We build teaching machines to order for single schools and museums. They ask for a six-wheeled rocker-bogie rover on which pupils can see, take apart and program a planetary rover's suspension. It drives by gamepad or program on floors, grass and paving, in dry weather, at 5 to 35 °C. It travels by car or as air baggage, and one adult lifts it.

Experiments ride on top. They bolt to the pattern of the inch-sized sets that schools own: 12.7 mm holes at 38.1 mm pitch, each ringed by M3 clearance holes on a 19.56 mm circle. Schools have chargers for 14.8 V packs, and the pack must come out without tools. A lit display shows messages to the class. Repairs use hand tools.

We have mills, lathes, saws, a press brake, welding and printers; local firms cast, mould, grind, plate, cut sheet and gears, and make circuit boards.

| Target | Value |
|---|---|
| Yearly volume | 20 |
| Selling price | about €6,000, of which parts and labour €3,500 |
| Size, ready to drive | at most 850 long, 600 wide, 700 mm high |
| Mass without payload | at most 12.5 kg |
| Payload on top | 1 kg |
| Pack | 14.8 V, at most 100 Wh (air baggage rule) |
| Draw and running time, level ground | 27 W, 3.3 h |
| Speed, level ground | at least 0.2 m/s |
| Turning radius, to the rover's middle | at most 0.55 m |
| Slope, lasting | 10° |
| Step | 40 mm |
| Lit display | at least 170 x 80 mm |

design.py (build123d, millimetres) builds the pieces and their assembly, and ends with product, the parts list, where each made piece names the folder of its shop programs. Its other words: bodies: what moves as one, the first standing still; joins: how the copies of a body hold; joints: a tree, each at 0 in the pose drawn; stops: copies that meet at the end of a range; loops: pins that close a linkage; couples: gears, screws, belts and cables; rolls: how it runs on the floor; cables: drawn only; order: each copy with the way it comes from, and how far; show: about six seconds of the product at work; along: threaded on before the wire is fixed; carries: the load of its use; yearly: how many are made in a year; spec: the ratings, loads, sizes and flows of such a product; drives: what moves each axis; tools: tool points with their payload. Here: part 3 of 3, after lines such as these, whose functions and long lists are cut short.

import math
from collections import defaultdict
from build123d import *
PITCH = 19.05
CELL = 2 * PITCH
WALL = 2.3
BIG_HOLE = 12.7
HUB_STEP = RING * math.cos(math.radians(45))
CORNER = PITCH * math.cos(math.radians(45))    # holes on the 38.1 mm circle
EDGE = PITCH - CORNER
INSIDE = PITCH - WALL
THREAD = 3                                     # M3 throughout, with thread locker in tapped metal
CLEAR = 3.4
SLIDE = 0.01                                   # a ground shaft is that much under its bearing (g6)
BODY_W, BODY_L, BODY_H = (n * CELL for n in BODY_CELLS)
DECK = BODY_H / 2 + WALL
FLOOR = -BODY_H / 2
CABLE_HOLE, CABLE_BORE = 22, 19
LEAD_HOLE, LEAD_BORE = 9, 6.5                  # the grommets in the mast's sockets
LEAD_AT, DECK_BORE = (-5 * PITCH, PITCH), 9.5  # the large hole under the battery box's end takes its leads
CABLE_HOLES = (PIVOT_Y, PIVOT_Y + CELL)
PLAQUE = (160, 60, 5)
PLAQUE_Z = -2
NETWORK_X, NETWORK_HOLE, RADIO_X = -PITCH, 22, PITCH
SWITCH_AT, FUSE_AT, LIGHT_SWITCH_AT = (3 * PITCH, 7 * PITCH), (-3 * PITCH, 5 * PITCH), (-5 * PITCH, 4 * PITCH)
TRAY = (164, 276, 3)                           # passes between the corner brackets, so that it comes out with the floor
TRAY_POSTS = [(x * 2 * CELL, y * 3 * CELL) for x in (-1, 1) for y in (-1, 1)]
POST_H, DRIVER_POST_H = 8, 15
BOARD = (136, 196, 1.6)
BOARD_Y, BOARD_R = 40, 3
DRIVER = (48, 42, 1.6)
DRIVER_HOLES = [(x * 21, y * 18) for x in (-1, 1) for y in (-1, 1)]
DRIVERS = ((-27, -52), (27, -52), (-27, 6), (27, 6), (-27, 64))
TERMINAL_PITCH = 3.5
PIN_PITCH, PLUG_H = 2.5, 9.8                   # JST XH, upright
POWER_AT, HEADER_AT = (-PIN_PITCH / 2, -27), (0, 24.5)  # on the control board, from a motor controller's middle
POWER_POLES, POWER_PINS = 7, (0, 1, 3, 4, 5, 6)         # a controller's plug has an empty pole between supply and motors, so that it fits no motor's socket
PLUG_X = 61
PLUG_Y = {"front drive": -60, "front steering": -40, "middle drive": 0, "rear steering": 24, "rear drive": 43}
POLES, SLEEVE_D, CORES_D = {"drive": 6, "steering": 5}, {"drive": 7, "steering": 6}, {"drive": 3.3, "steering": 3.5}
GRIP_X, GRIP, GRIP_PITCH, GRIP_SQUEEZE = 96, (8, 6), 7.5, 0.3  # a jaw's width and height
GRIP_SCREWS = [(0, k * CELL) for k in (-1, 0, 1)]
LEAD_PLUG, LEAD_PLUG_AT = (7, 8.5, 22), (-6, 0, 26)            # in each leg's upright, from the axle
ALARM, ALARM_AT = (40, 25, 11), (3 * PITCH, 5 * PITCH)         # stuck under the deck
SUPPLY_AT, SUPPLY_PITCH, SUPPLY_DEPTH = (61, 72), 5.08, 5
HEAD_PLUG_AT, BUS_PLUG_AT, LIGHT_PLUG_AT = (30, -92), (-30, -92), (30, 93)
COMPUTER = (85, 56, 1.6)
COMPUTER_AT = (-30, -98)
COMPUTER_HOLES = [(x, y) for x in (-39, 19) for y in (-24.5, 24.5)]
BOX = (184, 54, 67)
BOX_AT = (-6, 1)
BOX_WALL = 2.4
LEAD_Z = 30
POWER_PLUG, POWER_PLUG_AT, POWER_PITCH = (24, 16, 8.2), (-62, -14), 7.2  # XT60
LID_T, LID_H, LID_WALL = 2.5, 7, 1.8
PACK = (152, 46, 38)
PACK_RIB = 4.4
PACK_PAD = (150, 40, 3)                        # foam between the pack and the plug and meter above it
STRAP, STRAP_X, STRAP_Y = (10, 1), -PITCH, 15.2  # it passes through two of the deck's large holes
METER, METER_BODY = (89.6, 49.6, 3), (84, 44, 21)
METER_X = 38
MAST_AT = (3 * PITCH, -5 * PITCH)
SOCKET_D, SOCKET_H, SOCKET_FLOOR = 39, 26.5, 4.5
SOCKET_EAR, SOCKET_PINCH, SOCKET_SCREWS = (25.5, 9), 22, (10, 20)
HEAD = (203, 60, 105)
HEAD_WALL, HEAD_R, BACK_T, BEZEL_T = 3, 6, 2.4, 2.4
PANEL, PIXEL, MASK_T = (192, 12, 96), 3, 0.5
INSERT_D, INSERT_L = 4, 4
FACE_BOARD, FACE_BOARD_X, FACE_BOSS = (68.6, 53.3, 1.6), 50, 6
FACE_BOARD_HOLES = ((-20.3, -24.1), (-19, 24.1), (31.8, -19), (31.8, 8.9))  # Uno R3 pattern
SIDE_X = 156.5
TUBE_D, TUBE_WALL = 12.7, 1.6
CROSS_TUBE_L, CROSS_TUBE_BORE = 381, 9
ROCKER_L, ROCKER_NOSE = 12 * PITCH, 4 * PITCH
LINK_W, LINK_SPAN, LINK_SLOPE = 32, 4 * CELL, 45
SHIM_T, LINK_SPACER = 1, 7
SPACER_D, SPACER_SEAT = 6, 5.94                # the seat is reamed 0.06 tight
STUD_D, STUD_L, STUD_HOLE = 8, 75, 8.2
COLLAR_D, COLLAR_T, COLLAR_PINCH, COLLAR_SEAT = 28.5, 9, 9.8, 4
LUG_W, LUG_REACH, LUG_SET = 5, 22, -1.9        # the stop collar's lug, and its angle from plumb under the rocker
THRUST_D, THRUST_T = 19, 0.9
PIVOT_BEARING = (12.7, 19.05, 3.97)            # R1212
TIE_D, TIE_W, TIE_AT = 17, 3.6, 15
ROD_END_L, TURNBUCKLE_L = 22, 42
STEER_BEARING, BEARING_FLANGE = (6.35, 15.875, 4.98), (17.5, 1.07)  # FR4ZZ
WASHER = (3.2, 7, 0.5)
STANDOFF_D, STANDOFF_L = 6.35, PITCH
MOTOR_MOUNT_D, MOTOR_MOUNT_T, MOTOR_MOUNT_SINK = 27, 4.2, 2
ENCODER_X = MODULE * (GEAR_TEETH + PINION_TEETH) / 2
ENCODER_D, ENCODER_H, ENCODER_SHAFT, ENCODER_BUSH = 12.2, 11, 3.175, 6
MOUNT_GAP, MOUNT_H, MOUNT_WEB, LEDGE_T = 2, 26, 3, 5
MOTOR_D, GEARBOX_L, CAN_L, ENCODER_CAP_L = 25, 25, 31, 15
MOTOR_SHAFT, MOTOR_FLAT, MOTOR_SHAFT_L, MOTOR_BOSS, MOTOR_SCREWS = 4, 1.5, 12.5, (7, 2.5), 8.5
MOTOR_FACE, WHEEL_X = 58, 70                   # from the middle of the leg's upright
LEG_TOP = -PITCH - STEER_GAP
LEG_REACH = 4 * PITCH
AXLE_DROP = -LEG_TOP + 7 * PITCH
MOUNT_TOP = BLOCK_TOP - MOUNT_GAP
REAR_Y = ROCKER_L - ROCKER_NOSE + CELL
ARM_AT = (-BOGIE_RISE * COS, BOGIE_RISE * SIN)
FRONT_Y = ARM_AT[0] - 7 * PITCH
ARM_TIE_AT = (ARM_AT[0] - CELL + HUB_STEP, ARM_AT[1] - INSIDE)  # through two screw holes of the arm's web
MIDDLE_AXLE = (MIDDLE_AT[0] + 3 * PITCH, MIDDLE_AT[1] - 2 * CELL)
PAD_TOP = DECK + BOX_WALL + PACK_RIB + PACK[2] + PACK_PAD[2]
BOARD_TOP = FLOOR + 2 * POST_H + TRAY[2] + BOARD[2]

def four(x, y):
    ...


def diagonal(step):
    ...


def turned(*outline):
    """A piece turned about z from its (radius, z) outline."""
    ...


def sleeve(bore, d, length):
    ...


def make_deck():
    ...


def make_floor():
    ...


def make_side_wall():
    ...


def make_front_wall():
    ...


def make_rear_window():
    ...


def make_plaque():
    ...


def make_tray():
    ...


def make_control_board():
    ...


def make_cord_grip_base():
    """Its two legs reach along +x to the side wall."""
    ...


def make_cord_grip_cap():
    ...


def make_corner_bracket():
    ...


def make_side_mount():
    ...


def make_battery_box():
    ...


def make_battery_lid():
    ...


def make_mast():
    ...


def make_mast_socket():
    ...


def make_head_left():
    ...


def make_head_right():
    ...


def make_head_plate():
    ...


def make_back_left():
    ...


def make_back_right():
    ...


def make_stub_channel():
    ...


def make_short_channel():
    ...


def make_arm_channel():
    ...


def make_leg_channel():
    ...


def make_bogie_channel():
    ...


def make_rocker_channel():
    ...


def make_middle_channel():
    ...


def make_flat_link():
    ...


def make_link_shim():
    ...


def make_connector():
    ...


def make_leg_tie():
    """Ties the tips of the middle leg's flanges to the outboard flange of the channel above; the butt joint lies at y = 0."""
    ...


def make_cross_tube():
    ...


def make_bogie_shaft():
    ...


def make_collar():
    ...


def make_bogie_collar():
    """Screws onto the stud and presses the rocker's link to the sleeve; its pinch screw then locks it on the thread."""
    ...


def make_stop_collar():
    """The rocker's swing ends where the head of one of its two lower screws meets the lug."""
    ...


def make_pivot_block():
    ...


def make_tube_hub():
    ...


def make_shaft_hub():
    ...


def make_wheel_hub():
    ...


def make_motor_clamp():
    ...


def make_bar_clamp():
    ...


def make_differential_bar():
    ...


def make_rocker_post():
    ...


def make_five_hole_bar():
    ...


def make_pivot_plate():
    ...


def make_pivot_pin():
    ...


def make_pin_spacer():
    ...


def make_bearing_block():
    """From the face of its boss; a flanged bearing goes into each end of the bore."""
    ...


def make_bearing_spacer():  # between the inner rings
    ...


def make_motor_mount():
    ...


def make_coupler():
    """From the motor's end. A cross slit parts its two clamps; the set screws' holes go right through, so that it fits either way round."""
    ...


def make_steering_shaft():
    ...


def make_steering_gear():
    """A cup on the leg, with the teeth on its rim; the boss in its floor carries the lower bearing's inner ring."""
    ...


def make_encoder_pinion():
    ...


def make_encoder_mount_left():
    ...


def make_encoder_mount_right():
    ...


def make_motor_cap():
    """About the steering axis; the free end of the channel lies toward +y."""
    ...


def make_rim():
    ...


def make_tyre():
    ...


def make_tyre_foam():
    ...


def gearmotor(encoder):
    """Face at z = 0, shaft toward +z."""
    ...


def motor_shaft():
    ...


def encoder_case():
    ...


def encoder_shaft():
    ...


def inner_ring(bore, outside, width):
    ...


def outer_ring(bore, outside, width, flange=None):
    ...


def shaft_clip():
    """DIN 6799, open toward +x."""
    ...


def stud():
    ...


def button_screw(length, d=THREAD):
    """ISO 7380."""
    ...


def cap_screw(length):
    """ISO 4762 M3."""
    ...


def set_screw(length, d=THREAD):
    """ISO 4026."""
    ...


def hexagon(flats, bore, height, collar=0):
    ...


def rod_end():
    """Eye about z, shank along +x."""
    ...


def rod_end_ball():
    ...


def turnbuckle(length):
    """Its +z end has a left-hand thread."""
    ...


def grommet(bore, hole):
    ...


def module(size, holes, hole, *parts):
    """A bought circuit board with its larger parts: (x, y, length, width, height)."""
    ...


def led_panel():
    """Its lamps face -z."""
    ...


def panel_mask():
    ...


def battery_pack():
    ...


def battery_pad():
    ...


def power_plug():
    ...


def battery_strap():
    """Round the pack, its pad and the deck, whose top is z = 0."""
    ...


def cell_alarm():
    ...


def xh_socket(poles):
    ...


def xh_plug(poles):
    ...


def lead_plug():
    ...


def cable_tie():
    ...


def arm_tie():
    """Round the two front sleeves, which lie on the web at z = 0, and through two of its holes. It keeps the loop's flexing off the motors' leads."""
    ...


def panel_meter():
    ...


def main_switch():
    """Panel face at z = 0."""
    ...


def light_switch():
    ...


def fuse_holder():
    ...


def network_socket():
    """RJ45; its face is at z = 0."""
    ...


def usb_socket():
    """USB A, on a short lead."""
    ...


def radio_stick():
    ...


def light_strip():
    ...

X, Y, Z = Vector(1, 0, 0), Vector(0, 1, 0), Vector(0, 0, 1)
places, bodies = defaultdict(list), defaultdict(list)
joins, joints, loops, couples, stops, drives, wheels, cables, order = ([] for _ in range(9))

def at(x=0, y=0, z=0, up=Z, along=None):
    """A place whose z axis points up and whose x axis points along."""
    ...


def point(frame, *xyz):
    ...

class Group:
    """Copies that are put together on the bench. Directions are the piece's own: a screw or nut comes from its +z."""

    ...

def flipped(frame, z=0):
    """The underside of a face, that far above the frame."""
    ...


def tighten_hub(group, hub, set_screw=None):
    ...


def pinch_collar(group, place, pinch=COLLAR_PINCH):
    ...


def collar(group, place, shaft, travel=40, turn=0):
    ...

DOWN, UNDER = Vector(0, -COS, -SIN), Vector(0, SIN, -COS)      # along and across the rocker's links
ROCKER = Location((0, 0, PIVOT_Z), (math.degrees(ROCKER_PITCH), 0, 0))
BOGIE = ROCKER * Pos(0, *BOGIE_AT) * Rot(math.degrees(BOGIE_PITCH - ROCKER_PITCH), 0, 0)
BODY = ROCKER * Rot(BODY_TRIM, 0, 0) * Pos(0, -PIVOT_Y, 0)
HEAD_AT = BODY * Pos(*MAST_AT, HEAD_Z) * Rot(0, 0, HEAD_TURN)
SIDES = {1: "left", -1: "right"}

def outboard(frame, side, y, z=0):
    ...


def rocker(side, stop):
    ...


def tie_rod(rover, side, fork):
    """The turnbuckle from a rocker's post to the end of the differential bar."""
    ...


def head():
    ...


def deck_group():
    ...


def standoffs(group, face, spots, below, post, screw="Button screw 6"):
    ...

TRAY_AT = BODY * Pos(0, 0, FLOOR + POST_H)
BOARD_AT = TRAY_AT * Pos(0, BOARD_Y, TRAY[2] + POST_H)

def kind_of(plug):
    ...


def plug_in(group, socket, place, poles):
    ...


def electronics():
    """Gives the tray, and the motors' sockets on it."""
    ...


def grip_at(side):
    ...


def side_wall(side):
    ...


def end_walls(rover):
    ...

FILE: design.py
def assemble():
    rover, floor = Group("rover", "body"), BODY * Pos(0, 0, FLOOR)
    rover.put("Floor", floor * Pos(0, 0, -WALL))
    standoffs(rover, floor, TRAY_POSTS, WALL, "Standoff 8")
    corners = [(x + a, y + b) for x, y in four(BODY_W / 2 - PITCH, BODY_L / 2 - PITCH) for a, b in diagonal(HUB_STEP)]
    tray, sockets = electronics()
    rover.fit(tray, BODY)
    rover.pattern("Button screw 6", TRAY_AT * Pos(0, 0, TRAY[2]), TRAY_POSTS, travel=50)
    hubs = []
    for side in SIDES:
        wall, *hub = side_wall(side)
        rover.fit(wall, BODY, come=side * X)
        hubs.append(hub)
    rover.pattern("Button screw 6", flipped(floor, -WALL), corners)
    tube = rover.put("Cross tube", ROCKER * at(-CROSS_TUBE_L / 2, up=X), travel=CROSS_TUBE_L)
    for hub, hub_at in hubs:
        joins.append([hub, tube, "clamp"])
        tighten_hub(rover, hub_at)
    forks, stop_places = {}, []
    for side in SIDES:
        axis = ROCKER * at(up=side * X, along=-side * Y)
        inner = SIDE_X - PITCH - THRUST_T - 0.1
        collar(rover, axis * Pos(0, 0, inner - 2 * COLLAR_T), tube, travel=90, turn=90 - 90 * side)
        stop_places.append(ROCKER * Rot(LUG_SET, 0, 0) * at(side * (inner - COLLAR_T / 2) + COLLAR_T / 2, up=-X, along=-Y))
        stop = rover.put("Stop collar", stop_places[-1], come=-side * Z, travel=90, join=(tube, "clamp"))
        rover.put("Thrust washer", axis * Pos(0, 0, inner), travel=70)
        suspension, forks[side] = rocker(side, stop)
        rover.fit(suspension, ROCKER, come=side * X, travel=140)
        rover.put("Thrust washer", axis * Pos(0, 0, SIDE_X + PITCH + 0.1), travel=30)
        collar(rover, axis * Pos(0, 0, SIDE_X + PITCH + 0.1 + THRUST_T), tube, travel=30, turn=90 + 90 * side)
    for place in stop_places:  # both lugs are set alike, so that they share the load
        pinch_collar(rover, place)
        rover.put("Set screw 8", place * at(0, (TUBE_D - SLIDE) / 2 + 8, COLLAR_T / 2, up=Y), travel=25)
    # The motors are plugged in and their leads gripped while the body is open; the end walls close it last
    for seat in sockets:
        plug_in(rover, *seat)
    for side in SIDES:
        rover.put("Cord grip cap", flipped(grip_at(side)), come=[-10 * Z, -15 * X, -20 * Y])
        rover.pattern("Button screw 10", grip_at(side) * Pos(0, 0, GRIP[1]), GRIP_SCREWS)
    deck, foot, foot_at, box_at = deck_group()
    rover.fit(deck, BODY, travel=80)
    rover.pattern("Button screw 6", BODY * Pos(0, 0, DECK), corners)
    for side in SIDES:
        tie_rod(rover, side, forks[side])
        tie_at = ROCKER * Pos(side * SIDE_X, -ROCKER_NOSE, 0) * Pos(DOWN * TIE_AT - UNDER * 1.8) * at(up=DOWN, along=-X)
        rover.steps.append({"put": [rover.copy("Cable tie", tie_at, SIDES[side] + " rocker")], "in_place": "tied"})
        rover.steps.append({"put": [rover.copy("Arm tie", outboard(BOGIE, side, *ARM_TIE_AT), SIDES[side] + " bogie")], "in_place": "tied"})
    mast = rover.put("Mast", foot_at * Pos(0, 0, SOCKET_FLOOR), join=(foot, "clamp"))
    top, neck, neck_at = head()
    rover.fit(top, BODY)
    joins.append([neck, mast, "clamp"])
    for socket_at in (foot_at, neck_at):
        rover.pattern("Cap screw 8", socket_at * at(SOCKET_PINCH, SOCKET_EAR[1] / 2, 0, up=Y), [(0, -z) for z in SOCKET_SCREWS], travel=15)
    end_walls(rover)
    pack = rover.put("Battery", box_at * Pos(0, 0, BOX_WALL + PACK_RIB), travel=80, join=("Battery box-1", "rests"))
    pad = rover.put("Battery pad", BODY * Pos(*BOX_AT, PAD_TOP - PACK_PAD[2]), join=(pack, "glue"))
    rover.steps.append({"put": [rover.copy("Battery strap", BODY * Pos(STRAP_X, 0, DECK))], "in_place": "threaded"})
    rover.put("Power plug", BODY * Pos(*POWER_PLUG_AT, PAD_TOP), join=(pad, "rests"))
    lid, lid_at = Group("battery lid", "body"), box_at * Pos(0, 0, BOX[2])
    cover = lid.put("Battery lid", lid_at, join=("Battery box-1", "snap"))
    lid.put("Panel meter", lid_at * Pos(METER_X, 0, LID_T), join=(cover, "snap"))
    rover.fit(lid, BODY)
    order.extend(rover.steps)


bodies["body"] = []
assemble()


# Supply rails
#   14.8 V: the pack, through its XT60 plug, the 10 A fuse and the main switch, which cuts all drives, to the control board; the
#           meter's shunt lies in the return. 1.8 A in use, 10 A for two seconds at most with all ten motors blocked.
#           The meter and the low-voltage alarm hang behind the switch; the balance lead, for the charger only, is left out
#   5 V, 3 A: one step-down converter on the control board for the computer, its gamepad receiver and the encoders.
#   5 V, 3 A: a second one for the LED panel and the plaque's light strip.
# Drivers and inputs
#   Three two-channel controllers (7 A a channel) run the front, middle and rear wheels, and two the left and right steering; they
#   hold the motors to a mean of 12 V, and stop them if the serial bus falls silent. Each has six wires and a flat cable to the board.
#   A controller's power plug has seven poles, a drive motor's six and a steering motor's five, so that none goes into another's socket.
#   The steering channels are limited to 0.85 A, which is the gearbox's 0.78 N m. A motor whose encoder stands still under drive is
#   switched off after two seconds, and each has a resettable fuse on the board: 0.35 A for a wheel, 0.5 A for the steering.
#   The tightest turn is 0.45 m, in which the outer rear leg swings 26 degrees toward the body and stays clear of it.
#   Each drive motor and its Hall encoder: one six-core sleeve from a keyed plug on the board to a keyed plug in the leg.
#   Each steering motor and its absolute encoder: one five-core sleeve from a keyed plug on the board. There are no brakes and no fans.
#   The LED panel's driver: a USB-to-serial lead from the computer, up the mast; a flat cable leads on to the panel.

SLEEVE, RED, BLACK = "#4aa0dc fabric", "#c82820 plastic", "black plastic"
GREEN, DARK_BLUE, YELLOW, WHITE = "#2a8a48 plastic", "#2848b0 plastic", "#e8c020 plastic", "white plastic"
POWER_WIRE, MOTOR_WIRE, SIGNAL_WIRE = 2.6, 1.5, 1.1
BEND = 3.4                                     # bend radius, in diameters
ABREAST = 3.8                                  # sleeves lie that far from a channel's middle
SLACK_X, SLACK_Z = 81, -10                     # the cores' loops, by which the floor can be lowered with its tray
SAG = 11                                       # they hang that far under the grommets, as slack for the rocker's swing
REAR_SAG = 20                                  # the rear ones that much lower, under the rocker as it swings down

# Service loops for the bogie's swing; a corner is (y, z) on the bogie, from its pivot
APART, DROP_AT = 8, 42                         # the front sleeves part to either side of the middle one, and drop that far down the links
BELLY_BACK, BELLY_FRONT = (62, 10), (20, 10)   # they hang in a loop behind the pivot, and rise over its shaft
KNEE = (-66, 86)                               # from there they bend into the arm
FLAT_RUN = (12, -8)                            # and lie on its web to either side of the tie
GAP_AT = 135                                   # the middle one turns down between the shaft and the middle channel's web
HANG, HANG_TOP = (7, -72), -8                  # it hangs in a loop between that channel's flanges


def on(body, frame, *corners):
    """Corners of a cable's way; a pair of bodies stands where the cable passes from one to the other, and None where it hangs free."""
    return [(body, Vector(point(frame, *corner))) for corner in corners]


def cable(d, finish, corners):
    """Straight runs between the corners, joined by arcs."""
    through = []

    def passes(body, spot, heading):
        if body and (not through or math.dist(through[-1][1], spot) > 0.3 * d):
            through.append([body, [round(v, 2) for v in spot], [round(v, 4) for v in heading.normalized()]])

    runs = [b[1] - a[1] for a, b in zip(corners, corners[1:])]
    turns = [math.tan(math.radians(a.get_angle(b)) / 2) for a, b in zip(runs, runs[1:])]
    room = [run.length / (a + b + 1e-9) for run, a, b in zip(runs, [0] + turns, turns + [0])]
    passes(corners[0][0], corners[0][1], runs[0])
    for k, (body, corner) in enumerate(corners[1:-1]):
        before, after = runs[k].normalized(), runs[k + 1].normalized()
        radius = min(1.6 * BEND * d if d > 5 else BEND * d, room[k], room[k + 1])
        first, last = body if isinstance(body, tuple) else (body, body)
        passes(first, corner - before * radius * turns[k], before)
        if first == last and turns[k] > 0.7:
            passes(body, corner + (after - before).normalized() * radius * (math.hypot(1, turns[k]) - 1), before + after)
        passes(last, corner + after * radius * turns[k], after)
    if math.dist(through[-1][1], corners[-1][1]) <= 0.3 * d:
        through.pop()
    passes(corners[-1][0], corners[-1][1], runs[-1])
    cables.append({"d": d, "finish": finish, "through": through})


def motor_leads(body, axle, looped):
    """The six cores from the plug in the leg to the back of the motor; on some legs they loop out of the foot."""
    (x, _, z), back = LEAD_PLUG_AT, MOTOR_FACE - GEARBOX_L - CAN_L - ENCODER_CAP_L
    for k, colour in enumerate((RED, BLACK, GREEN, DARK_BLUE, YELLOW, WHITE)):
        y, out = (k - 2.5) * 1.15, -27 - 2 * (k % 3)
        rest = [(x, y, 15.8), (out, 2 * y, 15.8), (out, 2 * y, 2), (back, 2 * y, 2)] if looped else [(x, y, math.sqrt((MOTOR_D / 2) ** 2 - y ** 2))]
        cable(SIGNAL_WIRE, colour, on(body, axle, (x, y, z), *rest))


def steering_leads(body, frame, nose):
    top = MOTOR_MOUNT_T - INSIDE + GEARBOX_L + CAN_L
    for x, colour in ((-1, RED), (1, BLACK)):
        cable(MOTOR_WIRE, colour, on(body, frame, *[(a, nose * b, c) for a, b, c in (
            (x, *STEERING_END[1:]), (x, -13.6, STEERING_END[2]), (x, -13.6, top + 8), (7 * x, 0, top + 8), (7 * x, 0, top))]))
    for k, colour in enumerate((YELLOW, BLACK, WHITE), -1):
        z = STEERING_END[2] + 1.5
        cable(SIGNAL_WIRE, colour, on(body, frame, *[(a, nose * b, c) for a, b, c in (
            (1.2 * k, STEERING_END[1], z), (1.2 * k, -22, z), (14, -PITCH, 1.3 * k), (25 + k, -PITCH, 1.3 * k), (25 + k, -14, -14), (ENCODER_X, 2 * k, -17),
            (ENCODER_X, 2 * k, MOUNT_TOP + ENCODER_H + 3))]))


SLEEVE_END, STEERING_END = (LEAD_PLUG_AT[0], 0, LEAD_PLUG_AT[2] + LEAD_PLUG[2]), (0, -30, -11)
EXIT = ((-8.4, -56, 0), (35, -27, 0))         # aslant through the flange's hole
LOOPS = {  # round the steering unit from inside the channel, and then the corner that hangs free
    "front": (*EXIT, (35, 39, -25), (-12, 39, -25), (-40, 39, -25)),
    "left rear": (*EXIT, (93, -14, -9), (103, 9, -79), (47, -8, -97), (14, -50, -52), (-32, -38, -28)),
    "right rear": (*EXIT, (33, 40, -14), (-34, 36, 34), (-52, 14, -10)),
}


def corner_cables(name, body, frame, nose, drive_way, steering_way):
    leg, axle = name + " leg", frame * Pos(-LEG_REACH, 0, -AXLE_DROP)
    *loop, free = [(x, nose * y, z) for x, y, z in LOOPS.get(name, LOOPS["front"])]
    cable(SLEEVE_D["drive"], SLEEVE, drive_way + on(body, frame, *loop) + on(None, frame, free, (-3 * PITCH, 0, LEG_TOP + 20))
          + on(leg, frame, (-3 * PITCH, 0, LEG_TOP + 2), (-3 * PITCH, 0, LEG_TOP - 30))
          + on(leg, axle, (SLEEVE_END[0], 0, 64), SLEEVE_END))
    motor_leads(leg, axle, name == "left front")
    cable(SLEEVE_D["steering"], SLEEVE, steering_way + on(body, frame, *[(STEERING_END[0], nose * y, STEERING_END[2]) for y in (-70, STEERING_END[1])]))
    steering_leads(body, frame, nose)


def harness(side):
    """Five leads from the board: bare cores to the grip, and from there in sleeves through the grommets and along the channels."""
    rocker_body, bogie_body = SIDES[side] + " rocker", SIDES[side] + " bogie"

    def leaves(plug, hole, seat, y, z):
        """From that seat of the grip to a place in the grommet."""
        start, held, mouth = BOARD_Y + PLUG_Y[plug], CABLE_HOLES[hole] + seat * GRIP_PITCH, GRIP_X + GRIP[0] / 2
        cable(CORES_D[kind_of(plug)], BLACK if seat == 0 else RED, on("body", BODY, *[(side * a, b, c) for a, b, c in (
            (PLUG_X, start, BOARD_TOP + PLUG_H), (PLUG_X, start, SLACK_Z), (SLACK_X, held, SLACK_Z), (SLACK_X, held, -CELL), (mouth, held, -CELL))]))
        return on("body", BODY, (side * mouth, held, -CELL), (side * BODY_W / 2, CABLE_HOLES[hole] + y, z - CELL))

    def bend(hole, y, z, x):
        return on(("body", rocker_body), BODY, (side * (SIDE_X + x), CABLE_HOLES[hole] + y, z - CELL - SAG))

    def along(body, frame, x, *corners):
        return on(body, frame, *[(side * (SIDE_X + x), *corner) for corner in corners])

    def on_links(body, x, down, below):
        spot = DOWN * down + UNDER * below
        return along(body, ROCKER, x, (spot.Y - ROCKER_NOSE, spot.Z))

    def forward(plug, seat, y, z, x, below):
        """Up into the rocker and down its links to the tie; below is the depth under their middle."""
        return (leaves(plug, 0, seat, y, z) + bend(0, y, z - 2 * max(below, 0), x)
                + along(rocker_body, ROCKER, x, (-52, -below), (-ROCKER_NOSE + below * math.tan(math.radians(LINK_SLOPE / 2)), -below))
                + on_links(rocker_body, x, TIE_AT + TIE_W / 2, below))

    def over_pivot(x, kind):
        """The service loop, and the way through the arm's tie."""
        (y, web), radius, apart = ARM_TIE_AT, SLEEVE_D[kind] / 2, math.copysign(APART, x)
        tied = math.copysign(sum(SLEEVE_D.values()) / 2 - radius, x)
        return (on_links(rocker_body, apart, DROP_AT, -4) + along(None, BOGIE, apart, BELLY_BACK) + along(bogie_body, BOGIE, apart, BELLY_FRONT)
                + along(bogie_body, BOGIE, x, KNEE) + along(bogie_body, BOGIE, tied, *[(y + run, web + radius) for run in FLAT_RUN]))

    front, rear = outboard(BOGIE, side, FRONT_Y, ARM_AT[1]), outboard(ROCKER, side, REAR_Y)
    corner_cables(SIDES[side] + " front", bogie_body, front, -side,
                  forward("front drive", -1, -5.2, 0, -ABREAST, -4) + over_pivot(-ABREAST, "drive"),
                  forward("front steering", 0, 0, 5.5, ABREAST, -4) + over_pivot(ABREAST, "steering"))
    corner_cables(SIDES[side] + " rear", rocker_body, rear, side,
                  leaves("rear drive", 1, 1, 4, 1) + bend(1, 3.6, -REAR_SAG, -4) + along(rocker_body, ROCKER, -6, (96, -54)),
                  leaves("rear steering", 1, 0, -3, 1) + bend(1, -4, -REAR_SAG, 4) + along(rocker_body, ROCKER, 4, (92, -58)))
    axle = outboard(BOGIE, side, *MIDDLE_AXLE)
    cable(SLEEVE_D["drive"], SLEEVE, forward("middle drive", 1, 5.2, 0, 0, 3) + on_links((rocker_body, None), 0, GAP_AT, 3) + along(bogie_body, BOGIE, 0, HANG)
          + along(bogie_body, BOGIE, SLEEVE_END[0], (MIDDLE_AXLE[0], HANG_TOP)) + on(bogie_body, axle, SLEEVE_END))
    motor_leads(bogie_body, axle, True)


def supply():
    pack_end, meter_end = BOX_AT[0] - PACK[0] / 2, BOX_AT[0] + METER_X - METER_BODY[0] / 2
    lead, meter_z, plug_z = DECK + LEAD_Z, DECK + BOX[2] - 10, PAD_TOP + POWER_PLUG[2] / 2
    plug_start, plug_end = (POWER_PLUG_AT[0] + k * POWER_PLUG[0] / 2 for k in (-1, 1))
    red_y, black_y = (POWER_PLUG_AT[1] + k * POWER_PITCH / 2 for k in (1, -1))
    (fuse_x, fuse_y), (switch_x, switch_y), tabs = FUSE_AT, SWITCH_AT, DECK - WALL - 26
    terminal_x, terminal_z = SUPPLY_AT[0] + SUPPLY_DEPTH, BOARD_TOP + 4
    plus, minus = (BOARD_Y + SUPPLY_AT[1] + k * SUPPLY_PITCH / 2 for k in (1, -1))

    def way_out(y, top, bottom):
        """Down behind the box's end wall, out through its slot and back into the grommet."""
        return [(LEAD_AT[0] + x, y, z) for x, z in ((7, top), (7, DECK + 26), (-8, DECK + 10), (1, DECK - 2), (1, bottom))]

    red, black, sense = (LEAD_AT[1] + y for y in (0.4, -2.4, 2.5))
    for colour, y in ((RED, red_y), (BLACK, black_y)):
        cable(POWER_WIRE, colour, on("body", BODY, (pack_end, y, lead), (pack_end - 9.5, y, lead), (pack_end - 9.5, y, plug_z), (plug_start, y, plug_z)))
    slack = meter_z + 5  # the meter's lead lies in a loop, so that the lid can be laid over the box's end
    for colour, corners in (
            (RED, [(plug_end, red_y, plug_z), (plug_end + 14, red_y, plug_z), (plug_end + 14, red, plug_z), *way_out(red, plug_z, 32), (fuse_x, fuse_y, 14), (fuse_x, fuse_y, DECK - 32)]),
            (RED, [(fuse_x + 5, fuse_y, DECK - 20), (-30, fuse_y, DECK - 20), (switch_x - 30, switch_y - 10, 18), (switch_x, switch_y - 10, 18), (switch_x, switch_y - 10, tabs)]),
            (RED, [(switch_x, switch_y + 10, tabs), (switch_x, switch_y + 10, 14), (80, plus, 0), (80, plus, terminal_z), (terminal_x, plus, terminal_z)]),
            (BLACK, [(plug_end, black_y, plug_z), (meter_end - 8, black_y, plug_z), (meter_end - 8, -2, slack), (plug_start, -2, slack), (plug_start, 18, slack), (meter_end, 18, slack)]),
            (BLACK, [(meter_end, black, meter_z), *way_out(black, meter_z, 18), (0, 60, 14), (80, minus, 6), (80, minus, terminal_z), (terminal_x, minus, terminal_z)])):
        cable(POWER_WIRE, colour, on("body", BODY, *corners))
    # From behind the switch: the meter's voltage lead, and the alarm's two leads
    (alarm_x, alarm_y), alarm_z = ALARM_AT, DECK - WALL - ALARM[2]
    for colour, corners in (
            (RED, [(switch_x - 2.5, switch_y + 10, tabs), (switch_x - 2.5, switch_y + 10, 24), (20, switch_y, 34), *way_out(sense, meter_z, 44)[::-1], (meter_end, sense, meter_z)]),
            (RED, [(switch_x + 2.5, switch_y + 10, tabs), (switch_x + 2.5, switch_y + 10, 24), (alarm_x + 6, alarm_y, 24), (alarm_x + 6, alarm_y, alarm_z)]),
            (BLACK, [(alarm_x - 6, alarm_y, alarm_z), (alarm_x - 6, alarm_y, 24), (72, minus + 2, 0), (72, minus + 2, terminal_z), (terminal_x, minus + 2, terminal_z)])):
        cable(SIGNAL_WIRE, colour, on("body", BODY, *corners))


def boards():
    face = BOARD_AT * Pos(0, 0, BOARD[2])
    upper = DRIVER_POST_H + DRIVER[2]
    for x, y in DRIVERS:
        for k, colour in enumerate((RED, BLACK, RED, BLACK, YELLOW, DARK_BLUE)):
            terminal, pin = x + (k - 2.5) * TERMINAL_PITCH, x + POWER_AT[0] + (POWER_PINS[k] - (POWER_POLES - 1) / 2) * PIN_PITCH
            cable(MOTOR_WIRE, colour, on("body", face, (terminal, y - 20, upper + 4), (terminal, y + POWER_AT[1], upper + 4), (pin, y + POWER_AT[1], PLUG_H)))
        across = x + HEADER_AT[0]
        cable(1, "grey plastic", on("body", face, (across, y + 17, upper + 8.5), (across, y + 17, upper + 14), (across, y + HEADER_AT[1], upper + 14), (across, y + HEADER_AT[1], 6)))
    (x, y), ports, top = COMPUTER_AT, COMPUTER_AT[0] + 44.5, BOARD_TOP
    for k, colour in enumerate((RED, BLACK, YELLOW, GREEN)):
        across = BUS_PLUG_AT[0] + (k - 1.5) * PIN_PITCH
        cable(MOTOR_WIRE, colour, on("body", BODY, (across, BOARD_Y + BUS_PLUG_AT[1], top + PLUG_H), (across, BOARD_Y + BUS_PLUG_AT[1], top + 24), (across - 24, y + 24.5, top + 24),
                                     (across - 24, y + 24.5, top + 8.5)))
    cable(4.5, "grey plastic", on("body", BODY, (NETWORK_X, 30 - BODY_L / 2, EDGE), (NETWORK_X, -104, EDGE), (46, y - 18, EDGE), (46, y - 18, top + 7), (ports, y - 18, top + 7)))
    cable(3.5, BLACK, on("body", BODY, (RADIO_X, 14 - WALL - BODY_L / 2, 0), (RADIO_X, -126, 0), (34, y + 1, -2), (34, y + 1, top + 5), (ports, y + 1, top + 5)))
    # The plaque's light, through its switch
    plug, strip = (LIGHT_PLUG_AT[0], BOARD_Y + LIGHT_PLUG_AT[1]), (-62.5, BODY_L / 2 - PLAQUE[2] / 2, PLAQUE_Z - PLAQUE[1] / 2 - 1)
    (x, y), tabs = LIGHT_SWITCH_AT, DECK - WALL - 15
    for colour, corners in ((RED, [(plug[0] - PIN_PITCH / 2, plug[1], top + PLUG_H), (plug[0] - PIN_PITCH / 2, plug[1], 4), (x + 4, y, 6), (x + 4, y, tabs)]),
                            (RED, [(x - 4, y, tabs), (x - 4, y, 0), (-86, strip[1] + 1, strip[2]), (strip[0], strip[1] + 1, strip[2])]),
                            (BLACK, [(plug[0] + PIN_PITCH / 2, plug[1], top + PLUG_H), (plug[0] + PIN_PITCH / 2, plug[1], top + 15), (72, 142, top + 12), (72, strip[1], strip[2] - 2),
                                     (-strip[0], strip[1], strip[2])])):
        cable(SIGNAL_WIRE, colour, on("body", BODY, *corners))
    # Up the mast: 5 V for the panel, and the serial lead for its driver; their crimps pass the grommets before the housings go on
    (x, y), panel = MAST_AT, BEZEL_T + MASK_T + 4 - HEAD[1] / 2
    driver = HEAD[1] / 2 - BACK_T - FACE_BOSS - FACE_BOARD[2]
    for k, colour in ((-1, RED), (1, BLACK)):
        plug = (HEAD_PLUG_AT[0] + k * PIN_PITCH / 2, BOARD_Y + HEAD_PLUG_AT[1])
        cable(MOTOR_WIRE, colour, on("body", BODY, (*plug, top + PLUG_H), (*plug, 0), (x + 0.8 * k, y - 1.9, 30), (x + 0.8 * k, y - 1.9, DECK + 20))
              + on("body", HEAD_AT, (0.8 * k, -1.9, 4 * k), (0.8 * k, panel, 4 * k)))
    cable(3.5, BLACK, on("body", BODY, (ports, COMPUTER_AT[1] + 19, top + 5), (x, COMPUTER_AT[1] + 19, top + 5), (x, y + 1.1, 20), (x, y + 1.1, DECK + 20))
          + on("body", HEAD_AT, (0, 1.1, -20), (0, driver - 6, 12), (FACE_BOARD_X - 34, driver - 6, 12)))
    cable(1, "grey plastic", on("body", HEAD_AT, (FACE_BOARD_X + 10, driver - 9, 8), (FACE_BOARD_X + 10, -9, 8), (-30, -9, 0), (-30, panel + 7, 0)))


for hand in SIDES:
    harness(hand)
supply()
boards()


def copies(name, piece):
    return [place * piece for place in places[name]]


if __name__ == "__main__":
    assembly = Compound(children=[
        *copies("Deck", make_deck()),  # Deck
        *copies("Floor", make_floor()),  # Floor
        *copies("Side wall", make_side_wall()),  # Side wall
        *copies("Front wall", make_front_wall()),  # Front wall
        *copies("Rear window", make_rear_window()),  # Rear window
        *copies("Plaque", make_plaque()),  # Plaque
        *copies("Tray", make_tray()),  # Tray
        *copies("Control board", make_control_board()),  # Control board
        *copies("Cord grip base", make_cord_grip_base()),  # Cord grip base
        *copies("Cord grip cap", make_cord_grip_cap()),  # Cord grip cap
        *copies("Corner bracket", make_corner_bracket()),  # Corner bracket
        *copies("Side mount", make_side_mount()),  # Side mount
        *copies("Battery box", make_battery_box()),  # Battery box
        *copies("Battery lid", make_battery_lid()),  # Battery lid
        *copies("Mast", make_mast()),  # Mast
        *copies("Mast socket", make_mast_socket()),  # Mast socket
        *copies("Head left", make_head_left()),  # Head left
        *copies("Head right", make_head_right()),  # Head right
        *copies("Head plate", make_head_plate()),  # Head plate
        *copies("Back left", make_back_left()),  # Back left
        *copies("Back right", make_back_right()),  # Back right
        *copies("Stub channel", make_stub_channel()),  # Stub channel
        *copies("Short channel", make_short_channel()),  # Short channel
        *copies("Arm channel", make_arm_channel()),  # Arm channel
        *copies("Leg channel", make_leg_channel()),  # Leg channel
        *copies("Bogie channel", make_bogie_channel()),  # Bogie channel
        *copies("Rocker channel", make_rocker_channel()),  # Rocker channel
        *copies("Middle channel", make_middle_channel()),  # Middle channel
        *copies("Flat link", make_flat_link()),  # Flat link
        *copies("Link shim", make_link_shim()),  # Link shim
        *copies("Connector", make_connector()),  # Connector
        *copies("Leg tie", make_leg_tie()),  # Leg tie
        *copies("Cross tube", make_cross_tube()),  # Cross tube
        *copies("Bogie shaft", make_bogie_shaft()),  # Bogie shaft
        *copies("Collar", make_collar()),  # Collar
        *copies("Bogie collar", make_bogie_collar()),  # Bogie collar
        *copies("Stop collar", make_stop_collar()),  # Stop collar
        *copies("Pivot block", make_pivot_block()),  # Pivot block
        *copies("Tube hub", make_tube_hub()),  # Tube hub
        *copies("Shaft hub", make_shaft_hub()),  # Shaft hub
        *copies("Wheel hub", make_wheel_hub()),  # Wheel hub
        *copies("Motor clamp", make_motor_clamp()),  # Motor clamp
        *copies("Bar clamp", make_bar_clamp()),  # Bar clamp
        *copies("Differential bar", make_differential_bar()),  # Differential bar
        *copies("Rocker post", make_rocker_post()),  # Rocker post
        *copies("Five-hole bar", make_five_hole_bar()),  # Five-hole bar
        *copies("Pivot plate", make_pivot_plate()),  # Pivot plate
        *copies("Pivot pin", make_pivot_pin()),  # Pivot pin
        *copies("Pin spacer", make_pin_spacer()),  # Pin spacer
        *copies("Bearing block", make_bearing_block()),  # Bearing block
        *copies("Bearing spacer", make_bearing_spacer()),  # Bearing spacer
        *copies("Motor mount", make_motor_mount()),  # Motor mount
        *copies("Coupler", make_coupler()),  # Coupler
        *copies("Steering shaft", make_steering_shaft()),  # Steering shaft
        *copies("Steering gear", make_steering_gear()),  # Steering gear
        *copies("Encoder pinion", make_encoder_pinion()),  # Encoder pinion
        *copies("Encoder mount left", make_encoder_mount_left()),  # Encoder mount left
        *copies("Encoder mount right", make_encoder_mount_right()),  # Encoder mount right
        *copies("Motor cap", make_motor_cap()),  # Motor cap
        *copies("Rim", make_rim()),  # Rim
        *copies("Tyre", make_tyre()),  # Tyre
        *copies("Tyre foam", make_tyre_foam()),  # Tyre foam
        *copies("Drive motor", gearmotor(True)),  # Drive motor

        *copies("Drive motor shaft", motor_shaft()),  # Drive motor shaft
        *copies("Steering motor", gearmotor(False)),  # Steering motor
        *copies("Steering motor shaft", motor_shaft()),  # Steering motor shaft
        *copies("Encoder", encoder_case()),  # Encoder
        *copies("Encoder shaft", encoder_shaft()),  # Encoder shaft
        *copies("Small panel nut", hexagon(8, ENCODER_BUSH, 2)),  # Small panel nut
        *copies("Steering bearing outer ring", outer_ring(*STEER_BEARING, BEARING_FLANGE)),  # Steering bearing outer ring
        *copies("Steering bearing inner ring", inner_ring(*STEER_BEARING)),  # Steering bearing inner ring
        *copies("Pivot bearing outer ring", outer_ring(*PIVOT_BEARING)),  # Pivot bearing outer ring
        *copies("Pivot bearing inner ring", inner_ring(*PIVOT_BEARING)),  # Pivot bearing inner ring
        *copies("Shaft clip", shaft_clip()),  # Shaft clip
        *copies("Bogie stud", stud()),  # Bogie stud
        *copies("Washer", sleeve(*WASHER)),  # Washer
        *copies("Thrust washer", sleeve(TUBE_D + 0.2, THRUST_D, THRUST_T)),  # Thrust washer
        *copies("Link spacer", sleeve(CLEAR, SPACER_D, LINK_SPACER)),  # Link spacer
        *copies("Mount spacer", sleeve(CLEAR, SPACER_D, MOUNT_WEB)),  # Mount spacer
        *copies("Round standoff", sleeve(THREAD, STANDOFF_D, STANDOFF_L)),  # Round standoff
        *copies("Standoff 8", hexagon(5.5, THREAD, POST_H)),  # Standoff 8
        *copies("Standoff 15", hexagon(5.5, THREAD, DRIVER_POST_H)),  # Standoff 15
        *copies("Small standoff", hexagon(5, 2.5, POST_H)),  # Small standoff
        *copies("Rod end", rod_end()),  # Rod end
        *copies("Rod end ball", rod_end_ball()),  # Rod end ball
        *copies("Rod end LH", rod_end()),  # Rod end LH
        *copies("Rod end ball LH", rod_end_ball()),  # Rod end ball LH
        *copies("Turnbuckle", turnbuckle(TURNBUCKLE_L)),  # Turnbuckle
        *copies("Grommet", grommet(CABLE_BORE, CABLE_HOLE)),  # Grommet
        *copies("Small grommet", grommet(LEAD_BORE, LEAD_HOLE)),  # Small grommet
        *copies("Deck grommet", grommet(DECK_BORE, BIG_HOLE)),  # Deck grommet
        *copies("Battery", battery_pack()),  # Battery
        *copies("Battery pad", battery_pad()),  # Battery pad
        *copies("Battery strap", battery_strap()),  # Battery strap
        *copies("Socket 5", xh_socket(5)),  # Socket 5
        *copies("Socket 6", xh_socket(6)),  # Socket 6
        *copies("Socket 7", xh_socket(7)),  # Socket 7
        *copies("Plug 5", xh_plug(5)),  # Plug 5
        *copies("Plug 6", xh_plug(6)),  # Plug 6
        *copies("Plug 7", xh_plug(7)),  # Plug 7
        *copies("Lead plug", lead_plug()),  # Lead plug
        *copies("Power plug", power_plug()),  # Power plug
        *copies("Cell alarm", cell_alarm()),  # Cell alarm
        *copies("Cable tie", cable_tie()),  # Cable tie
        *copies("Arm tie", arm_tie()),  # Arm tie
        *copies("Panel meter", panel_meter()),  # Panel meter
        *copies("Main switch", main_switch()),  # Main switch
        *copies("Fuse holder", fuse_holder()),  # Fuse holder
        *copies("Panel nut", hexagon(14, 12, 2.5)),  # Panel nut
        *copies("Light switch", light_switch()),  # Light switch
        *copies("Light strip", light_strip()),  # Light strip
        *copies("Network socket", network_socket()),  # Network socket
        *copies("USB socket", usb_socket()),  # USB socket
        *copies("Radio stick", radio_stick()),  # Radio stick
        *copies("Computer", module(COMPUTER, COMPUTER_HOLES, 2.75, (34, -18, 21, 16, 13.5), (36, 1, 17, 13, 15.5), (36, 19, 17, 13, 15.5), (-10, 24.5, 51, 5, 8.5), (-12, 0, 14, 14, 2), (-32, -25, 8, 6, 3))),  # Computer
        *copies("Motor controller", module(DRIVER, DRIVER_HOLES, 3.2, (0, -16, 31, 8, 10), (0, 17, 28, 6, 8.5), (0, 0, 30, 16, 3))),  # Motor controller
        *copies("Panel driver", module(FACE_BOARD, FACE_BOARD_HOLES, 3.2, (-26, 12, 16, 12, 11), (9, -9, 36, 10, 5), (8, 24, 44, 3, 8.5), (10, 8, 28, 9, 9))),  # Panel driver
        *copies("LED panel", led_panel()),  # LED panel
        *copies("LED mask", panel_mask()),  # LED mask
        *copies("Insert", turned((1.5, 0), (2, 0), (2, -INSERT_L), (1.5, -INSERT_L))),  # Insert
        *copies("Lock nut", hexagon(5.5, THREAD, 2.4, 1.6)),  # Lock nut
        *copies("Jam nut", hexagon(5.5, THREAD, 2.4)),  # Jam nut
        *copies("Jam nut LH", hexagon(5.5, THREAD, 2.4)),  # Jam nut LH
        *copies("Small screw", button_screw(6, 2.5)),  # Small screw
        *copies("Pinion set screw", set_screw(3, 2.5)),  # Pinion set screw
        *copies("Button screw 6", button_screw(6)),  # Button screw 6
        *copies("Button screw 8", button_screw(8)),  # Button screw 8
        *copies("Button screw 10", button_screw(10)),  # Button screw 10
        *copies("Button screw 12", button_screw(12)),  # Button screw 12
        *copies("Button screw 16", button_screw(16)),  # Button screw 16
        *copies("Button screw 30", button_screw(30)),  # Button screw 30
        *copies("Cap screw 8", cap_screw(8)),  # Cap screw 8
        *copies("Cap screw 10", cap_screw(10)),  # Cap screw 10
        *copies("Cap screw 12", cap_screw(12)),  # Cap screw 12
        *copies("Cap screw 16", cap_screw(16)),  # Cap screw 16
        *copies("Cap screw 20", cap_screw(20)),  # Cap screw 20
        *copies("Set screw 4", set_screw(4)),  # Set screw 4
        *copies("Set screw 6", set_screw(6)),  # Set screw 6
        *copies("Set screw 8", set_screw(8)),  # Set screw 8
    ])


def thread(male, d, pitch, start, end, x=0, **hand):
    return {"male": male, "d": d, "pitch": pitch, "from": [x, 0, start], "to": [x, 0, end], **hand}


def steered(left, right):
    """The rear wheels turn against the front ones, so that all axles point to one centre."""
    return {"left front steering": left, "right front steering": right, "left rear steering": -left, "right rear steering": -right}


BLUE, GREY = "#2f8fe0 plastic", "#625b58 plastic"
MOTOR_THREADS = [thread(False, THREAD, 0.5, 0, -6, x) for x in (-MOTOR_SCREWS, MOTOR_SCREWS)]
TYRE_UNIT = "model truck tyre 152 x 86 with foam insert"
DRIVE_UNIT = "DC gear motor 25 x 71, 12 V 0.9 A at stall, 172:1, with 48-count Hall encoder"
STEERING_UNIT = "DC gear motor 25 x 56, 12 V 1.8 A at stall, 172:1"
ENCODER_UNIT = "absolute magnetic shaft encoder 5 V, 1024 positions"
STEERING_BEARING_UNIT = "flanged ball bearing FR4ZZ, 6.35 x 15.875 x 4.98"
PIVOT_BEARING_UNIT = "ball bearing R1212, 12.7 x 19.05 x 3.97"
ROD_END_UNIT, LEFT_ROD_END_UNIT = "ball rod end M3", "ball rod end M3, left-hand thread"
ROD_END_THREAD = {"male": False, "d": THREAD, "pitch": 0.5, "from": [ROD_END_L, 0, 0], "to": [ROD_END_L - 11, 0, 0]}
PANEL_UNIT = "LED matrix panel 64 x 32, 3 mm pitch, 5 V 6 W"

product = {
    "name": "Six-wheeled rocker-bogie rover",
    "yearly": 20,
    "pieces": {
        "Deck": {"folder": "deck", "material": "aluminium 5052-H32", "finish": "aluminium"},
        "Floor": {"folder": "floor", "material": "aluminium 5052-H32", "finish": "aluminium"},
        "Side wall": {"folder": "side_wall", "material": "aluminium 5052-H32", "finish": "aluminium"},
        "Front wall": {"folder": "front_wall", "material": "aluminium 5052-H32", "finish": "aluminium"},
        "Rear window": {"folder": "rear_window", "material": "acrylic", "finish": "clear"},
        "Plaque": {"folder": "plaque", "material": "acrylic", "finish": "clear"},
        "Tray": {"folder": "tray", "material": "acrylic", "finish": "clear"},
        "Control board": {"folder": "control_board", "material": "FR4", "finish": "green plastic"},
        "Cord grip base": {"folder": "cord_grip_base", "material": "PLA", "finish": BLUE},
        "Cord grip cap": {"folder": "cord_grip_cap", "material": "PLA", "finish": BLUE},
        "Corner bracket": {"folder": "corner_bracket", "material": "aluminium 6061-T6", "finish": "aluminium"},
        "Side mount": {"folder": "side_mount", "material": "aluminium 6061-T6", "finish": "aluminium"},
        "Battery box": {"folder": "battery_box", "material": "PLA", "finish": GREY},
        "Battery lid": {"folder": "battery_lid", "material": "PLA", "finish": GREY},
        "Mast": {"folder": "mast", "material": "PVC", "finish": "#1f6fd6 plastic"},
        "Mast socket": {"folder": "mast_socket", "material": "aluminium 6061-T6", "finish": "aluminium"},
        "Head left": {"folder": "head_left", "material": "PLA", "finish": BLUE},
        "Head right": {"folder": "head_right", "material": "PLA", "finish": BLUE},
        "Head plate": {"folder": "head_plate", "material": "aluminium 5052-H32", "finish": "aluminium"},
        "Back left": {"folder": "back_left", "material": "PLA", "finish": BLUE},
        "Back right": {"folder": "back_right", "material": "PLA", "finish": BLUE},
        "Stub channel": {"folder": "stub_channel", "material": "aluminium 6061-T6", "finish": "aluminium"},
        "Short channel": {"folder": "short_channel", "material": "aluminium 6061-T6", "finish": "aluminium"},
        "Arm channel": {"folder": "arm_channel", "material": "aluminium 6061-T6", "finish": "aluminium"},
        "Leg channel": {"folder": "leg_channel", "material": "aluminium 6061-T6", "finish": "aluminium"},
        "Bogie channel": {"folder": "bogie_channel", "material": "aluminium 6061-T6", "finish": "aluminium"},
        "Rocker channel": {"folder": "rocker_channel", "material": "aluminium 6061-T6", "finish": "aluminium"},
        "Middle channel": {"folder": "middle_channel", "material": "aluminium 6061-T6", "finish": "aluminium"},
        "Flat link": {"folder": "flat_link", "material": "aluminium 5052-H32", "finish": "aluminium"},
        "Link shim": {"folder": "link_shim", "material": "aluminium 5052-H32", "finish": "aluminium"},
        "Connector": {"folder": "connector", "material": "aluminium 5052-H32", "finish": "aluminium"},
        "Leg tie": {"folder": "leg_tie", "material": "aluminium 6061-T6", "finish": "aluminium"},
        "Cross tube": {"folder": "cross_tube", "material": "aluminium 6061-T6", "finish": "aluminium"},
        "Bogie shaft": {"folder": "bogie_shaft", "material": "stainless steel 303", "finish": "stainless steel"},
        "Collar": {"folder": "collar", "material": "aluminium 6061-T6", "finish": "aluminium"},
        "Bogie collar": {"folder": "bogie_collar", "material": "aluminium 6061-T6", "finish": "aluminium"},
        "Stop collar": {"folder": "stop_collar", "material": "aluminium 6061-T6", "finish": "aluminium"},
        "Pivot block": {"folder": "pivot_block", "material": "aluminium 6061-T6", "finish": "aluminium"},
        "Tube hub": {"folder": "tube_hub", "material": "aluminium 6061-T6", "finish": "aluminium"},
        "Shaft hub": {"folder": "shaft_hub", "material": "aluminium 6061-T6", "finish": "aluminium"},
        "Wheel hub": {"folder": "wheel_hub", "material": "aluminium 6061-T6", "finish": "aluminium"},
        "Motor clamp": {"folder": "motor_clamp", "material": "aluminium 6061-T6", "finish": "aluminium"},
        "Bar clamp": {"folder": "bar_clamp", "material": "aluminium 6061-T6", "finish": "aluminium"},
        "Differential bar": {"folder": "differential_bar", "material": "aluminium 6061-T6", "finish": "aluminium"},
        "Rocker post": {"folder": "rocker_post", "material": "aluminium 6061-T6", "finish": "aluminium"},
        "Five-hole bar": {"folder": "five_hole_bar", "material": "aluminium 6061-T6", "finish": "aluminium"},
        "Pivot plate": {"folder": "pivot_plate", "material": "aluminium 5052-H32", "finish": "aluminium"},
        "Pivot pin": {"folder": "pivot_pin", "material": "stainless steel 420", "finish": "stainless steel"},
        "Pin spacer": {"folder": "pin_spacer", "material": "brass C360", "finish": "brass"},
        "Bearing block": {"folder": "bearing_block", "material": "aluminium 6061-T6", "finish": "aluminium"},
        "Bearing spacer": {"folder": "bearing_spacer", "material": "brass C360", "finish": "brass"},
        "Motor mount": {"folder": "motor_mount", "material": "aluminium 6061-T6", "finish": "aluminium"},
        "Coupler": {"folder": "coupler", "material": "aluminium 6061-T6", "finish": "aluminium"},
        "Steering shaft": {"folder": "steering_shaft", "material": "stainless steel 420", "finish": "stainless steel"},
        "Steering gear": {"folder": "steering_gear", "material": "aluminium 6061-T6", "finish": "aluminium"},
        "Encoder pinion": {"folder": "encoder_pinion", "material": "brass C360", "finish": "brass"},
        "Encoder mount left": {"folder": "encoder_mount_left", "material": "PLA", "finish": BLUE},
        "Encoder mount right": {"folder": "encoder_mount_right", "material": "PLA", "finish": BLUE},
        "Motor cap": {"folder": "motor_cap", "material": "PLA", "finish": BLUE},
        "Rim": {"folder": "rim", "material": "PA12", "finish": "#1a1a1c plastic"},
        "Tyre": {"bought": TYRE_UNIT, "finish": "#2b2b2b rubber", "material": "rubber NR"},
        "Tyre foam": {"bought": TYRE_UNIT, "finish": "grey foam", "material": "foam", "grams": 25},
        "Drive motor": {"bought": DRIVE_UNIT, "finish": "steel", "grams": 99, "threads": MOTOR_THREADS},
        "Drive motor shaft": {"bought": DRIVE_UNIT, "finish": "steel", "grams": 2},
        "Steering motor": {"bought": STEERING_UNIT, "finish": "steel", "grams": 89, "threads": MOTOR_THREADS},
        "Steering motor shaft": {"bought": STEERING_UNIT, "finish": "steel", "grams": 2},
        "Encoder": {"bought": ENCODER_UNIT, "finish": "#d8d8d4 plastic", "grams": 11, "threads": [thread(True, ENCODER_BUSH, 0.75, 0, -LEDGE_T - 4)]},
        "Encoder shaft": {"bought": ENCODER_UNIT, "finish": "steel", "grams": 2},
        "Small panel nut": {"bought": "panel nut M6x0.75", "finish": "brass", "material": "brass", "threads": [thread(False, ENCODER_BUSH, 0.75, 0, 2)]},
        "Steering bearing outer ring": {"bought": STEERING_BEARING_UNIT, "finish": "steel", "grams": 3.9},
        "Steering bearing inner ring": {"bought": STEERING_BEARING_UNIT, "finish": "steel", "grams": 1},
        "Pivot bearing outer ring": {"bought": PIVOT_BEARING_UNIT, "finish": "steel", "grams": 2.2},
        "Pivot bearing inner ring": {"bought": PIVOT_BEARING_UNIT, "finish": "steel", "grams": 1.1},
        "Shaft clip": {"bought": "DIN6799 5"},
        "Bogie stud": {"bought": f"ROD M{STUD_D}x{STUD_L}", "finish": "stainless steel"},
        "Washer": {"bought": "ISO7089 M3", "finish": "stainless steel"},
        "Thrust washer": {"bought": "nylon washer 12.9 x 19 x 0.9", "finish": "white plastic", "material": "PA6"},
        "Link spacer": {"bought": "round spacer 3.4 x 6 x 7", "finish": "aluminium", "material": "aluminium"},
        "Mount spacer": {"bought": "round spacer 3.4 x 6 x 3", "finish": "aluminium", "material": "aluminium"},
        "Round standoff": {"bought": "round standoff M3 x 19, tapped through", "finish": "aluminium", "material": "aluminium", "threads": [thread(False, THREAD, 0.5, 0, STANDOFF_L)]},
        "Standoff 8": {"bought": "hexagon standoff M3 x 8", "finish": "brass", "material": "brass", "threads": [thread(False, THREAD, 0.5, 0, POST_H)]},
        "Standoff 15": {"bought": "hexagon standoff M3 x 15", "finish": "brass", "material": "brass", "threads": [thread(False, THREAD, 0.5, 0, DRIVER_POST_H)]},
        "Small standoff": {"bought": "hexagon standoff M2.5 x 8", "finish": "brass", "material": "brass", "threads": [thread(False, 2.5, 0.45, 0, POST_H)]},
        "Rod end": {"bought": ROD_END_UNIT, "finish": "#1272c4 paint", "grams": 1.5, "threads": [ROD_END_THREAD]},
        "Rod end ball": {"bought": ROD_END_UNIT, "finish": "steel", "grams": 1.3},
        "Rod end LH": {"bought": LEFT_ROD_END_UNIT, "finish": "#1272c4 paint", "grams": 1.5, "threads": [{**ROD_END_THREAD, "left": True}]},
        "Rod end ball LH": {"bought": LEFT_ROD_END_UNIT, "finish": "steel", "grams": 1.3},
        "Turnbuckle": {"bought": "turnbuckle M3 x 42, right-hand and left-hand", "finish": "nickel steel", "grams": 3,
                       "threads": [thread(True, THREAD, 0.5, 4 * k, TURNBUCKLE_L / 2 * k, left=k > 0) for k in (-1, 1)]},
        "Grommet": {"bought": "grommet 19 x 22", "finish": "black rubber", "material": "rubber"},
        "Small grommet": {"bought": "grommet 6.5 x 9", "finish": "black rubber", "material": "rubber"},
        "Deck grommet": {"bought": "grommet 9.5 x 12.7", "finish": "black rubber", "material": "rubber"},
        "Battery": {"bought": "lithium-polymer pack 14.8 V 6750 mAh 25C with protection board, thermistor and balance lead", "finish": "#22303c plastic", "grams": 640},
        "Battery pad": {"bought": "self-adhesive foam pad 150 x 40 x 3", "finish": "black foam", "material": "foam", "grams": 2},
        "Battery strap": {"bought": "hook-and-loop strap 10 x 250", "finish": "black fabric", "material": "fabric", "grams": 2},
        "Socket 5": {"bought": "JST XH header B5B-XH-A, 3 A", "finish": "white plastic", "grams": 0.5},
        "Socket 6": {"bought": "JST XH header B6B-XH-A, 3 A", "finish": "white plastic", "grams": 0.6},
        "Socket 7": {"bought": "JST XH header B7B-XH-A, 3 A", "finish": "white plastic", "grams": 0.7},
        "Plug 5": {"bought": "JST XH housing XHP-5 with crimp contacts", "finish": "white plastic", "grams": 0.5},
        "Plug 6": {"bought": "JST XH housing XHP-6 with crimp contacts", "finish": "white plastic", "grams": 0.6},
        "Plug 7": {"bought": "JST XH housing XHP-7 with crimp contacts", "finish": "white plastic", "grams": 0.7},
        "Lead plug": {"bought": "keyed in-line plug and socket 2 x 3 poles, mated, 3 A", "finish": "black plastic", "grams": 2},
        "Power plug": {"bought": "XT60 plug and socket, mated, 30 A", "finish": "#e8c020 plastic", "grams": 7},
        "Cell alarm": {"bought": "two-wire low-voltage alarm, self-adhesive, 14.8 V 0.1 W, sounds under 13.6 V", "finish": "black plastic", "grams": 9},
        "Cable tie": {"bought": "cable tie 3.6 x 100", "finish": "black plastic", "material": "PA6"},
        "Arm tie": {"bought": "cable tie 2.5 x 100", "finish": "black plastic", "material": "PA6"},
        "Panel meter": {"bought": "DC panel meter 6.5 to 99 V 20 A", "finish": "#25282c plastic", "grams": 65},
        "Main switch": {"bought": "toggle switch 24 V 20 A", "finish": "nickel steel", "grams": 26, "threads": [thread(True, 12, 0.75, -WALL, 7)]},
        "Fuse holder": {"bought": "panel fuse holder with fuse 5 x 20, 10 A", "finish": "black plastic", "grams": 7, "threads": [thread(True, 12, 0.75, 0, -12)]},
        "Panel nut": {"bought": "panel nut M12x0.75", "finish": "nickel steel", "threads": [thread(False, 12, 0.75, 0, 2.5)]},
        "Light switch": {"bought": "miniature toggle switch 24 V 3 A", "finish": "nickel steel", "grams": 5, "threads": [thread(True, ENCODER_BUSH, 0.75, -WALL, 5)]},
        "Light strip": {"bought": "LED strip 5 V 1 W, self-adhesive", "finish": "white plastic", "grams": 2},
        "Network socket": {"bought": "RJ45 panel socket with lead", "finish": "black plastic", "grams": 22, "threads": [thread(False, THREAD, 0.5, 0, -6, x) for x in (-CORNER, CORNER)]},
        "USB socket": {"bought": "USB A panel socket with lead", "finish": "dark grey plastic", "grams": 12, "threads": [thread(True, 12, 0.75, 0, -8)]},
        "Radio stick": {"bought": "USB gamepad receiver 2.4 GHz 5 V", "finish": "black plastic", "grams": 2},
        "Computer": {"bought": "single-board computer 5 V 6 W", "finish": "#1d6b3a plastic", "grams": 45},
        "Motor controller": {"bought": "two-channel brushed motor controller 6 to 34 V, 2 x 7 A", "finish": "#1d4f3a plastic", "grams": 18},
        "Panel driver": {"bought": "microcontroller board with HUB75 carrier 5 V 0.5 W", "finish": "#14657a plastic", "grams": 38},
        "LED panel": {"bought": PANEL_UNIT, "finish": "#e2452c plastic", "grams": 165},
        "LED mask": {"bought": PANEL_UNIT, "finish": "black plastic", "grams": 6},
        "Insert": {"bought": "INSERT M3x4"},
        "Lock nut": {"bought": "ISO10511 M3", "finish": "stainless steel"},
        "Jam nut": {"bought": "ISO4032 M3", "finish": "stainless steel"},
        "Jam nut LH": {"bought": "hexagon nut M3, left-hand thread", "finish": "stainless steel", "material": "stainless steel", "threads": [thread(False, THREAD, 0.5, 0, 2.4, left=True)]},
        "Small screw": {"bought": "ISO7380 M2.5x6", "finish": "stainless steel"},
        "Pinion set screw": {"bought": "ISO4026 M2.5x3"},
        "Button screw 6": {"bought": "ISO7380 M3x6", "finish": "stainless steel"},
        "Button screw 8": {"bought": "ISO7380 M3x8", "finish": "stainless steel"},
        "Button screw 10": {"bought": "ISO7380 M3x10", "finish": "stainless steel"},
        "Button screw 12": {"bought": "ISO7380 M3x12", "finish": "stainless steel"},
        "Button screw 16": {"bought": "ISO7380 M3x16", "finish": "stainless steel"},
        "Button screw 30": {"bought": "ISO7380 M3x30", "finish": "stainless steel"},
        "Cap screw 8": {"bought": "ISO4762 M3x8", "finish": "blackened steel"},
        "Cap screw 10": {"bought": "ISO4762 M3x10", "finish": "blackened steel"},
        "Cap screw 12": {"bought": "ISO4762 M3x12", "finish": "blackened steel"},
        "Cap screw 16": {"bought": "ISO4762 M3x16", "finish": "blackened steel"},
        "Cap screw 20": {"bought": "ISO4762 M3x20", "finish": "blackened steel"},
        "Set screw 4": {"bought": "ISO4026 M3x4"},
        "Set screw 6": {"bought": "ISO4026 M3x6"},
        "Set screw 8": {"bought": "ISO4026 M3x8"},
    },
    "bodies": dict(bodies),
    "joins": joins,
    "joints": joints,
    "stops": stops,
    "loops": loops,
    "couples": couples,
    "drives": drives,
    "rolls": {"along": [0, -1, 0], "wheels": wheels},
    "tools": [{"on": "Deck-1", "at": point(BODY, 0, -2 * CELL, DECK), "payload_kg": 1}],
    "carries": [{"on": ["Deck-1"], "newtons": 10}],
    "cables": cables,
    "order": order,
    "show": [
        {"move": {"roll": 320}, "seconds": 1.8, "light": True},
        {"move": steered(40, 24), "seconds": 0.7},
        {"move": steered(-24, -40), "seconds": 1},
        {"move": steered(0, 0), "seconds": 0.5},
        {"move": {"roll": 400, "left rocker": -10, "left bogie": -15, "right bogie": 12}, "seconds": 0.8},
        {"move": {"roll": 500, "left rocker": 10, "left bogie": 18, "right bogie": -15}, "seconds": 1},
        {"move": {"roll": 600, "left rocker": 0, "left bogie": 0, "right bogie": 0}, "seconds": 0.8},
    ],
    "spec": {"grams": 11300, "volts": 14.8, "watts": 27, "run_hours": 3.3},
}
